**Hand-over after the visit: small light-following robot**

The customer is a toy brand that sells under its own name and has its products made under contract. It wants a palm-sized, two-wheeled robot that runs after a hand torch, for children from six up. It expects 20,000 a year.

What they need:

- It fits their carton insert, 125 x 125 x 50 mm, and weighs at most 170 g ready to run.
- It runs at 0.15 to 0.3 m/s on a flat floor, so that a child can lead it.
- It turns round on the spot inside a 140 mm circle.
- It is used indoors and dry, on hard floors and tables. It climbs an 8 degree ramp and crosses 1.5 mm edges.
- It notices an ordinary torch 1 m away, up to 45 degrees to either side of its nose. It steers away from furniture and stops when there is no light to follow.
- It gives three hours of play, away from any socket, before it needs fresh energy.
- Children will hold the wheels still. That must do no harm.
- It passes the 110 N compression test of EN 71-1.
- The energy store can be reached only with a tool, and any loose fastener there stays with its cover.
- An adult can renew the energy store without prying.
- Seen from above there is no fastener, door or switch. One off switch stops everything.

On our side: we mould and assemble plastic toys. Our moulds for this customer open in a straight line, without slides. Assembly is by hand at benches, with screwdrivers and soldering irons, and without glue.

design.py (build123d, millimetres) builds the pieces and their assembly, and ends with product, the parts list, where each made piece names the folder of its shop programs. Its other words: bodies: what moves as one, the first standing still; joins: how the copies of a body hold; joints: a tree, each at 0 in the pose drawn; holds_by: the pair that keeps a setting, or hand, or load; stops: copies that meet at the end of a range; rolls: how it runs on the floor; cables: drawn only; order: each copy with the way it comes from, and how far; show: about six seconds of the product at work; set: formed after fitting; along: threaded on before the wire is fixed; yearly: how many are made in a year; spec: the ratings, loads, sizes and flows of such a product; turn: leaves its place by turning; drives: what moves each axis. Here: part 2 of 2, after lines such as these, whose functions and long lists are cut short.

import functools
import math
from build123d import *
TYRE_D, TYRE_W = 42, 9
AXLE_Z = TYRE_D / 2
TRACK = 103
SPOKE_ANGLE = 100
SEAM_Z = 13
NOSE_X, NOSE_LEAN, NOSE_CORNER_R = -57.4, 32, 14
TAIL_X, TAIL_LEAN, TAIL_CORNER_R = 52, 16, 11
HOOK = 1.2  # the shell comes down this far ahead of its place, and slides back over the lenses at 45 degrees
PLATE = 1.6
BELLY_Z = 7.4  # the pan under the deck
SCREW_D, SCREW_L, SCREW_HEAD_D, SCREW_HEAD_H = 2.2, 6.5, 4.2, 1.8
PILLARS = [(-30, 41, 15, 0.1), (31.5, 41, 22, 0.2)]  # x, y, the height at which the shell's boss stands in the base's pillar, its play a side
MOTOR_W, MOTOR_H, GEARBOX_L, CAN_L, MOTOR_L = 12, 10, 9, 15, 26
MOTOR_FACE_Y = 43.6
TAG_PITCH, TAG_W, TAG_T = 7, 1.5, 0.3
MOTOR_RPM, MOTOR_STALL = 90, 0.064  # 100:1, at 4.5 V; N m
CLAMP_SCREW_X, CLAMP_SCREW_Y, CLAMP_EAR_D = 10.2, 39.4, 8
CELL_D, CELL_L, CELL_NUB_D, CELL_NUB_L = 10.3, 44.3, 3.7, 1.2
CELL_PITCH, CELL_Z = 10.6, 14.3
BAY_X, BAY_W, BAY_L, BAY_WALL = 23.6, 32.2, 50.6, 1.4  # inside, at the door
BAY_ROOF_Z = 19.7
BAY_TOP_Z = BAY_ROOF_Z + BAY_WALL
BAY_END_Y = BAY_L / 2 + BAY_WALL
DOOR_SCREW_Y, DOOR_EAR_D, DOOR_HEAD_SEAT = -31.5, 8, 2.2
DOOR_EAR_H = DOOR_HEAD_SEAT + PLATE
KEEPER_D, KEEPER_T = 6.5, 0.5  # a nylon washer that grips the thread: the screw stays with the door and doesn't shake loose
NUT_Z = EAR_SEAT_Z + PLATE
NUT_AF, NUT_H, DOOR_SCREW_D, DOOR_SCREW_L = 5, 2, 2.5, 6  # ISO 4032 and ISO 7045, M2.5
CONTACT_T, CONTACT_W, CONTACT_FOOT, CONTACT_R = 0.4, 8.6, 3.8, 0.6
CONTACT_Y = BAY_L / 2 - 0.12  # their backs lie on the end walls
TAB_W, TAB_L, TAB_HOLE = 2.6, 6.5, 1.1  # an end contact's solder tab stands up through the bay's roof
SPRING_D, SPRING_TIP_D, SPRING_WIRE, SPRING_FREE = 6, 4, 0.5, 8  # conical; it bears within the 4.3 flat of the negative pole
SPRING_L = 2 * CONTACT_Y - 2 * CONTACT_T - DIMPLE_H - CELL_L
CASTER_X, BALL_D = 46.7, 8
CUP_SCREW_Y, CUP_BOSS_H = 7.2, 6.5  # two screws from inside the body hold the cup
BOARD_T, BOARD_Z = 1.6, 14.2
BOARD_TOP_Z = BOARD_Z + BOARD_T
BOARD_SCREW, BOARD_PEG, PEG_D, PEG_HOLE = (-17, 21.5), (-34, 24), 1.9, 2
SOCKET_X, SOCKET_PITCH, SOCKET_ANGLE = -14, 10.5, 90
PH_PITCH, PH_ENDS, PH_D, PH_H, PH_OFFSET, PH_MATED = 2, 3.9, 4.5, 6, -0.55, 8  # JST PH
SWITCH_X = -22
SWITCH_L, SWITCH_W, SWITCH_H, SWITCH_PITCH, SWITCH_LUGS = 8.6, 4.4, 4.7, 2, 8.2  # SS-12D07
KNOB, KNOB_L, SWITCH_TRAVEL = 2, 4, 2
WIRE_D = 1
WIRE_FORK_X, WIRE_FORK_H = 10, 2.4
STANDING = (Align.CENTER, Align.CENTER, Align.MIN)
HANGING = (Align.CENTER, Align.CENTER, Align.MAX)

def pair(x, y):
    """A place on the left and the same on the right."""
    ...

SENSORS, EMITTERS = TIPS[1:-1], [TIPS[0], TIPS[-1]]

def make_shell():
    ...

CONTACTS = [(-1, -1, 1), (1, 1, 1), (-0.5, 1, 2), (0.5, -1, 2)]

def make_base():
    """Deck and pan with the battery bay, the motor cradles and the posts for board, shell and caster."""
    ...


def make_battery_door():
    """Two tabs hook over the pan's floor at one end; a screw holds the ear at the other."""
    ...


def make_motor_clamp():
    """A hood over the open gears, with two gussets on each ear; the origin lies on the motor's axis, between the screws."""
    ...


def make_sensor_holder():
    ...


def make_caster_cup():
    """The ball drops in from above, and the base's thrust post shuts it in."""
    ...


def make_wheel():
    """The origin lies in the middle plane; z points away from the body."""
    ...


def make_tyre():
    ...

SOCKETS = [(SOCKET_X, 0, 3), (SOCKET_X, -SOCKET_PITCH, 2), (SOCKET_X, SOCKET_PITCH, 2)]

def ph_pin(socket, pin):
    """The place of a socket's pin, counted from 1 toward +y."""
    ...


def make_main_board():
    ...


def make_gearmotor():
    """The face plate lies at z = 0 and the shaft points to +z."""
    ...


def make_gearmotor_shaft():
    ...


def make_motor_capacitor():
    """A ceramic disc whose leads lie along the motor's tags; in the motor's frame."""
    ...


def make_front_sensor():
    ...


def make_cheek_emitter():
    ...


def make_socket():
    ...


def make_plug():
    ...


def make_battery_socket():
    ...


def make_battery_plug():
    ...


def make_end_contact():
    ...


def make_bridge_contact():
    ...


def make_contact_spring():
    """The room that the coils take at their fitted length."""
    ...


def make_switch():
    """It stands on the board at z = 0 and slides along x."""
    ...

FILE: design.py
def make_switch_slider():
    with BuildPart() as part:
        with Locations((0, 0, SWITCH_H - 0.4)):
            Box(2 * KNOB, KNOB + 1, 1.6, align=HANGING)
            Box(KNOB, KNOB, KNOB_L + 0.4, align=STANDING)
        chamfer(part.edges().group_by(Axis.Z)[-1], 0.3)
    return part.part


def make_cell():
    with BuildPart() as part:
        Cylinder(CELL_D / 2, CELL_L - CELL_NUB_L, align=STANDING)
        chamfer(part.edges().filter_by(GeomType.CIRCLE), 0.4)
        Cylinder(CELL_NUB_D / 2, CELL_L, align=STANDING)
    return part.part


def make_caster_ball():
    with BuildPart() as part:
        Sphere(BALL_D / 2)
    return part.part


def pan_screw(d, length, head_d, head_h, point):
    with BuildPart() as part:
        Cylinder(head_d / 2, head_h, align=STANDING)
        fillet(part.edges().sort_by(Axis.Z)[-1], head_h / 2)
        with Locations((0, 0, head_h)), PolarLocations(0, 2, angular_range=180):
            Box(d, d / 4, head_h * 0.6, align=HANGING, mode=Mode.SUBTRACT)
        Cylinder(d / 2, length - point[1], align=HANGING)
        with Locations((0, 0, -length)):
            Cone(point[0] / 2, d / 2, point[1], align=STANDING)
    return part.part


def make_tapping_screw():
    return pan_screw(SCREW_D, SCREW_L, SCREW_HEAD_D, SCREW_HEAD_H, (0.4, 0.8 * SCREW_D))


def make_door_screw():
    return pan_screw(DOOR_SCREW_D, DOOR_SCREW_L, 2 * DOOR_SCREW_D, 2.1, (1.9, 0.3))


def make_screw_keeper():
    with BuildPart() as part:
        with BuildSketch():
            Circle(KEEPER_D / 2)
            Circle(DOOR_SCREW_D / 2, mode=Mode.SUBTRACT)
        extrude(amount=KEEPER_T)
    return part.part


def make_door_nut():
    with BuildPart() as part:
        with BuildSketch():
            RegularPolygon(NUT_AF / 2, 6, major_radius=False)
            Circle(DOOR_SCREW_D / 2, mode=Mode.SUBTRACT)
        extrude(amount=NUT_H)
    return part.part


def on_axle(side, y, spin=0):
    """A place on the wheel axis, with z pointing outward; side -1 is the left."""
    return Location((0, side * y, AXLE_Z), (-90 * side, 0, -side * spin))


def in_bay(shift, end, gap=0):
    """A place on an end wall of the bay, with z pointing inward and y up."""
    return Location(Plane((BAY_X + shift * CELL_PITCH, end * (CONTACT_Y - gap), CELL_Z), x_dir=(end, 0, 0), z_dir=(0, -end, 0)))


SIDES = (-1, 1)
MINUS_ENDS = [(-1, -1), (0, 1), (1, -1)]  # each cell's place and the end wall at its negative pole
SOCKET_PLACES = [Location((x, y, BOARD_TOP_Z), SOCKET_ANGLE) for x, y, _ in SOCKETS]
SWITCH_PLACE = Location((SWITCH_X, 0, BOARD_Z), (180, 0, -90))

if __name__ == "__main__":
    wheel, tyre, motor, shaft = make_wheel(), make_tyre(), make_gearmotor(), make_gearmotor_shaft()
    clamp, capacitor, screw = make_motor_clamp(), make_motor_capacitor(), make_tapping_screw()
    sensor, emitter, socket, plug = make_front_sensor(), make_cheek_emitter(), make_socket(), make_plug()
    end_contact, bridge_contact, spring, cell = make_end_contact(), make_bridge_contact(), make_contact_spring(), make_cell()
    assembly = Compound(children=[
        Location() * make_base(),  # Base-1
        Location() * make_shell(),  # Shell-1
        *[on_axle(side, TRACK / 2, SPOKE_ANGLE) * wheel for side in SIDES],  # Wheel
        *[on_axle(side, TRACK / 2) * tyre for side in SIDES],  # Tyre
        *[on_axle(side, MOTOR_FACE_Y) * motor for side in SIDES],  # Gearmotor
        *[on_axle(side, MOTOR_FACE_Y, SPOKE_ANGLE) * shaft for side in SIDES],  # Gearmotor shaft
        *[on_axle(side, MOTOR_FACE_Y) * capacitor for side in SIDES],  # Motor capacitor
        *[Location((0, side * CLAMP_SCREW_Y, AXLE_Z), 90 - 90 * side) * clamp for side in SIDES],  # Motor clamp
        *[Location((x * CLAMP_SCREW_X, side * CLAMP_SCREW_Y, AXLE_Z + PLATE)) * screw for side in SIDES for x in SIDES],  # Tapping screw
        Location((0, 0, BOARD_Z)) * make_main_board(),  # Main board-1
        Location((0, 0, BOARD_TOP_Z)) * make_sensor_holder(),  # Sensor holder-1
        *[place * sensor for place in SENSORS],  # Front sensor
        *[place * emitter for place in EMITTERS],  # Cheek emitter
        SOCKET_PLACES[0] * make_battery_socket(),  # Battery socket-1
        SOCKET_PLACES[0] * make_battery_plug(),  # Battery plug-1
        *[place * socket for place in SOCKET_PLACES[1:]],  # Socket
        *[place * plug for place in SOCKET_PLACES[1:]],  # Plug
        SWITCH_PLACE * make_switch(),  # Switch-1
        SWITCH_PLACE * Pos(X=SWITCH_TRAVEL / 2) * make_switch_slider(),  # Switch slider-1
        *[Location((*place, BOARD_TOP_Z)) * screw for place in pair(*BOARD_SCREW)],  # Tapping screw
        *[Location((*place, z - PLATE), (180, 0, 0)) * screw for x, y, z, _ in PILLARS for place in pair(x, y)],  # Tapping screw
        *[Location((*place, SEAM_Z)) * screw for place in pair(CASTER_X, CUP_SCREW_Y)],  # Tapping screw
        *[in_bay(shift, end) * end_contact for shift, end, cells in CONTACTS if cells == 1],  # End contact
        *[in_bay(shift, end) * bridge_contact for shift, end, cells in CONTACTS if cells == 2],  # Bridge contact
        *[in_bay(*place, CONTACT_T) * spring for place in MINUS_ENDS],  # Contact spring
        *[in_bay(*place, CONTACT_T + SPRING_L) * cell for place in MINUS_ENDS],  # Cell
        Location((BAY_X, 0, BELLY_Z)) * make_battery_door(),  # Battery door-1
        Location((BAY_X, DOOR_SCREW_Y, BELLY_Z + DOOR_HEAD_SEAT), (180, 0, 0)) * make_door_screw(),  # Door screw-1
        Location((BAY_X, DOOR_SCREW_Y, BELLY_Z + DOOR_EAR_H)) * make_screw_keeper(),  # Screw keeper-1
        Location((BAY_X, DOOR_SCREW_Y, NUT_Z)) * make_door_nut(),  # Door nut-1
        Location((CASTER_X, 0, BALL_D / 2)) * make_caster_cup(),  # Caster cup-1
        Location((CASTER_X, 0, BALL_D / 2)) * make_caster_ball(),  # Caster ball-1
    ])


def copies(name, count):
    return [f"{name}-{n + 1}" for n in range(count)]


def put(names, way, travel):
    return {"put": names, "from": way, "travel": travel}


def wire(colour, *points):
    return {"d": WIRE_D, "finish": f"{colour} plastic", "through": [["body", list(at), list(way)] for at, way in points]}


def into_plug(socket, pin, toward):
    """The last bend of a wire that comes forward and goes down into a plug."""
    x, y = ph_pin(SOCKETS[socket], pin)
    top, bend = BOARD_TOP_Z + PH_MATED, 4 * WIRE_D
    way = Vector(-1, toward, 0).normalized()
    return [((x - way.X * bend, y - way.Y * bend, top + bend), tuple(way)), ((x, y, top), DOWN)]


def motor_wire(colour, side, tag):
    """From a motor's front (-1) or rear (1) tag to its plug."""
    start = (tag * TAG_PITCH / 2, side * (MOTOR_FACE_Y - MOTOR_L + 0.6), AXLE_Z + TAG_W / 2)
    return wire(colour, (start, UP), *into_plug(2 if side > 0 else 1, 2 if side * tag < 0 else 1, -side * (0.45 if tag > 0 else 0.65)))


def battery_wire(colour, end):
    """From an end contact's tab over the bay's roof, through the fork and between the motors to its plug."""
    z = BAY_TOP_Z + 0.9 * WIRE_D
    tab = (BAY_X + end * CELL_PITCH, end * (CONTACT_Y - CONTACT_T), BAY_ROOF_Z + TAB_L - TAB_W / 2)
    sweep = (WIRE_FORK_X + 8, end * 5, z)
    fork = (WIRE_FORK_X, end * (WIRE_D / 2 + 0.05), z)
    return wire(colour, (tab, (0, -end, 0)), (sweep, (-1, -0.6, 0) if end > 0 else (0, 1, 0)), (fork, (-1, 0, 0)), *into_plug(0, 2 + end, 0))


UP, DOWN = (0, 0, 1), (0, 0, -1)
GEARMOTOR = "N20 DC gear motor 100:1, 6 V 0.36 A, 120 rpm"
PHOTOTRANSISTOR = "phototransistor for white and infrared light, 450 to 1050 nm, 3 mm rimless clear lens, half angle 30 deg, 0.2 mA at 100 lx, one sensitivity grade, 6 V 20 mA"
EMITTER = "infrared LED 850 nm, 3 mm rimless black lens, half angle 20 deg, 1.4 V, 100 mA at most"
CONTACT_SET = f"push-in battery contact set for AAA cells: barbed plates of nickel-plated spring steel with conical springs clinched on, free length {SPRING_FREE}, 4 N"
SLIDE_SWITCH = "slide switch SS-12D07, SPDT 50 V 0.5 A"
OPTICS = copies("Front sensor", 4) + copies("Cheek emitter", 2)
SCREWS = copies("Tapping screw", 12)  # four for the clamps, two for the board, four for the shell, two for the caster
HEADERS, PLUGS = ["Battery socket-1", *copies("Socket", 2)], ["Battery plug-1", *copies("Plug", 2)]
WHEELS = [("left wheel", 1, -1), ("right wheel", 2, 1)]

product = {
    "name": "Two-wheeled light-following robot",
    "yearly": 20000,
    "pieces": {
        "Shell": {"folder": "shell", "material": "ABS", "finish": "#e31e26 plastic"},
        "Base": {"folder": "base", "material": "ABS", "finish": "black plastic"},
        "Wheel": {"folder": "wheel", "material": "ABS", "finish": "#2b2b2b plastic"},
        "Tyre": {"folder": "tyre", "material": "TPE", "finish": "black rubber"},
        "Motor clamp": {"folder": "motor_clamp", "material": "ABS", "finish": "black plastic"},
        "Sensor holder": {"folder": "sensor_holder", "material": "ABS", "finish": "black plastic", "set": True},
        "Battery door": {"folder": "battery_door", "material": "ABS", "finish": "black plastic"},
        "Caster cup": {"folder": "caster_cup", "material": "acetal (POM)", "finish": "black plastic"},
        "Main board": {"folder": "main_board", "material": "FR4", "finish": "green plastic"},
        "End contact": {"bought": CONTACT_SET, "material": "spring steel", "finish": "nickel", "grams": 0.3},
        "Bridge contact": {"bought": CONTACT_SET, "material": "spring steel", "finish": "nickel", "grams": 0.55},
        "Contact spring": {"bought": CONTACT_SET, "material": "spring steel", "finish": "nickel", "grams": 0.12},
        "Gearmotor": {"bought": GEARMOTOR, "finish": "steel", "grams": 8.8},
        "Gearmotor shaft": {"bought": GEARMOTOR, "finish": "steel", "grams": 0.7},
        "Motor capacitor": {"bought": "ceramic disc capacitor 100 nF 50 V", "finish": "orange plastic", "grams": 0.1},
        "Front sensor": {"bought": PHOTOTRANSISTOR, "finish": "clear", "grams": 0.1},
        "Cheek emitter": {"bought": EMITTER, "finish": "black plastic", "grams": 0.1},
        "Battery socket": {"bought": "JST PH socket B3B-PH-K, 2 A", "finish": "white plastic", "grams": 0.15},
        "Battery plug": {"bought": "JST PH plug PHR-3 with crimp terminals in its outer ways, 2 A", "finish": "white plastic", "grams": 0.12},
        "Socket": {"bought": "JST PH socket B2B-PH-K, 2 A", "finish": "white plastic", "grams": 0.1},
        "Plug": {"bought": "JST PH plug PHR-2 with crimp terminals, 2 A", "finish": "white plastic", "grams": 0.1},
        "Switch": {"bought": SLIDE_SWITCH, "finish": "steel", "grams": 0.4},
        "Switch slider": {"bought": SLIDE_SWITCH, "finish": "black plastic", "grams": 0.05},
        "Cell": {"bought": "CELL AAA", "grams": 11.5},
        "Caster ball": {"bought": f"BALL {BALL_D}"},
        "Tapping screw": {"bought": f"TAPPING {SCREW_D}x{SCREW_L}"},
        "Door screw": {"bought": f"ISO7045 M{DOOR_SCREW_D}x{DOOR_SCREW_L}"},
        "Screw keeper": {"bought": f"nylon retaining washer for M{DOOR_SCREW_D}, {KEEPER_D} x {KEEPER_T}", "finish": "white plastic", "grams": 0.01},
        "Door nut": {"bought": f"ISO4032 M{DOOR_SCREW_D}"},
    },
    "bodies": {
        "body": ["Base-1"],
        **{name: [f"Wheel-{n}", f"Tyre-{n}", f"Gearmotor shaft-{n}"] for name, n, _ in WHEELS},
        "caster ball": ["Caster ball-1"],
        "slider": ["Switch slider-1"],
    },
    "joins": [
        *[[f"Wheel-{n}", f"Gearmotor shaft-{n}", "press"] for n in (1, 2)],
        *[[f"Tyre-{n}", f"Wheel-{n}", "press"] for n in (1, 2)],  # stretched over the rim's ridge
        *[[f"Motor capacitor-{n}", f"Gearmotor-{n}", "solder"] for n in (1, 2)],
        *[[f"Motor clamp-{n}", f"Gearmotor-{n}", "clamp"] for n in (1, 2)],
        ["Sensor holder-1", "Main board-1", "stake"],
        *[[name, "Main board-1", "solder"] for name in [*OPTICS, *HEADERS, "Switch-1"]],
        *[[*mates, "press"] for mates in zip(PLUGS, HEADERS)],  # plugged: the terminals' grip holds it, and it pulls out by hand
        *[[name, "Base-1", "press"] for name in copies("End contact", 2) + copies("Bridge contact", 2)],  # by their barbs
    ],
    "joints": [
        *[{"name": name, "type": "hinge", "on": "body", "moves": name, "at": [0, side * MOTOR_FACE_Y, AXLE_Z], "axis": [0, -1, 0]} for name, _, side in WHEELS],
        # The ball turns without end in every direction
        {"name": "caster", "type": "ball", "on": "body", "moves": "caster ball", "at": [CASTER_X, 0, BALL_D / 2], "axis": [0, -1, 0], "range": {"tilt": [-180, 180], "lean": [-180, 180]}},
        {"name": "power switch", "type": "slide", "on": "body", "moves": "slider", "at": [SWITCH_X, SWITCH_TRAVEL / 2, BOARD_Z - SWITCH_H], "axis": [0, -1, 0], "range": [0, SWITCH_TRAVEL], "holds_by": ["Switch-1", "Switch slider-1"]},
    ],
    "stops": [{"joint": "power switch", "at": at, "between": ["Switch-1", "Switch slider-1"]} for at in (0, SWITCH_TRAVEL)],
    "drives": [{"joint": name, "by": [f"Gearmotor-{n}", f"Gearmotor shaft-{n}"], "rated": MOTOR_STALL / 4, "peak": MOTOR_STALL, "speed": 6 * MOTOR_RPM} for name, n, _ in WHEELS],
    "rolls": {"along": [-1, 0, 0], "wheels": [[name, f"Tyre-{n}"] for name, n, _ in WHEELS] + [["caster.turn", "Caster ball-1"]]},
    # Rails
    #   BAT, 4.5 V behind the cells' own 0.7 ohm: three AAA cells, by the red and black wires to the three-way battery socket (2 A).
    #   VM, 4.5 V, 0.15 A running and 0.48 A with both motors stalled: from BAT through the slide switch (0.5 A), which is the stop
    #     and cuts both drives, a 0.35 A resettable fuse and a MOSFET against reversed cells. When the robot is pushed along switched
    #     off, an SMAJ5.0A holds what the motors generate at about 7 V; all on this rail bears 12 V or more.
    #   +3V3, 35 mA at most: MCP1703A (16 V in) from VM, for the ATtiny1614, the sensors and the emitters.
    # Loads and inputs
    #   Left motor, 0.27 A at stall: a bridge of two AO3401A and two AO3400A (4 A, 30 V), by two 26 AWG wires to socket 1. One input
    #     high drives it one way or the other, none lets it coast and both brake it; no state of the inputs shorts a leg.
    #   Right motor, 0.27 A at stall: a second bridge, likewise, by two 26 AWG wires to socket 2.
    #   Motor current: both bridges return through one 0.22 ohm shunt, on an analogue input. Running draws 0.15 A and one jammed
    #     wheel 0.3 A; after a second over 0.22 A the controller stops both motors.
    #   Two infrared emitters, aimed 37 degrees to each side: soldered in the board, each on an output through 120 ohm, 12 mA. They
    #     flash in turn.
    "cables": [
        battery_wire("red", 1),
        battery_wire("black", -1),
        *[motor_wire(colour, side, tag) for side in SIDES for colour, tag in (("red", -1), ("black", 1))],
    ],
    "order": [
        {"put": ["Base-1"]},
        *[put([contact, f"Contact spring-{n}"], DOWN, 25) for n, contact in enumerate(("End contact-1", "Bridge contact-1", "Bridge contact-2"), 1)],
        put(["End contact-2"], DOWN, 25),
        put(["Door nut-1"], UP, 15),  # it lies in its pocket until the shell shuts it in
        {"group": "caster", "steps": [{"put": ["Caster cup-1"]}, put(["Caster ball-1"], UP, 20)]},
        put(["@caster"], DOWN, 20),
        put(SCREWS[10:], UP, 15),
        *[step for name, n, side in WHEELS for step in (
            {"group": f"motor {n}", "steps": [{"put": [f"Gearmotor-{n}", f"Gearmotor shaft-{n}"]}, put([f"Motor capacitor-{n}"], (0, -side, 0), 8)]},
            put([f"@motor {n}"], UP, 15),
        )],
        put(copies("Motor clamp", 2), UP, 15),
        put(SCREWS[:4], UP, 15),
        {"group": "board", "steps": [
            {"put": ["Main board-1"]},
            put(["Sensor holder-1"], UP, 10),
            put(OPTICS, UP, 10),
            put(HEADERS, UP, 10),
            put(["Switch-1", "Switch slider-1"], DOWN, 10),
        ]},
        put(["@board"], UP, 25),
        put(SCREWS[4:6], UP, 20),
        put(PLUGS, UP, 15),
        {"put": ["Shell-1"], "path": [[-HOOK, 0, HOOK], [0, 0, 30]]},
        put(SCREWS[6:10], DOWN, 25),
        *[step for name, n, side in WHEELS for step in (
            {"group": name, "steps": [{"put": [f"Wheel-{n}"]}, put([f"Tyre-{n}"], (0, side, 0), 15)]},
            put([f"@{name}"], (0, side, 0), 15),
        )],
        *[put([name], DOWN, 20) for name in copies("Cell", 3)],
        put(["Screw keeper-1"], DOWN, 10),
        {"put": ["Battery door-1"], "turn": {"at": [BAY_X, BAY_END_Y, BELLY_Z], "axis": [1, 0, 0], "angle": 15}, "path": [[0, -1.6, -0.45], [0, 0, -15]]},
        put(["Door screw-1"], DOWN, 15),
    ],
    "show": [
        {"move": {"roll": 250}, "seconds": 1.5},
        {"move": {"roll": 300}, "seconds": 1},
        {"move": {"roll": 150}, "seconds": 1.2},
        {"move": {"roll": 450}, "seconds": 1.8},
        {"move": {"power switch": SWITCH_TRAVEL}, "seconds": 0.5},
    ],
    "spec": {
        "grams": 145,
        "size": [TAIL_X - NOSE_X, TRACK + TYRE_W, TYRE_D],
        "volts": 4.5,
        "loads": [{"on": "Shell-1", "newtons": 110, "way": DOWN}],  # the compression test for toys, EN 71-1
    },
}
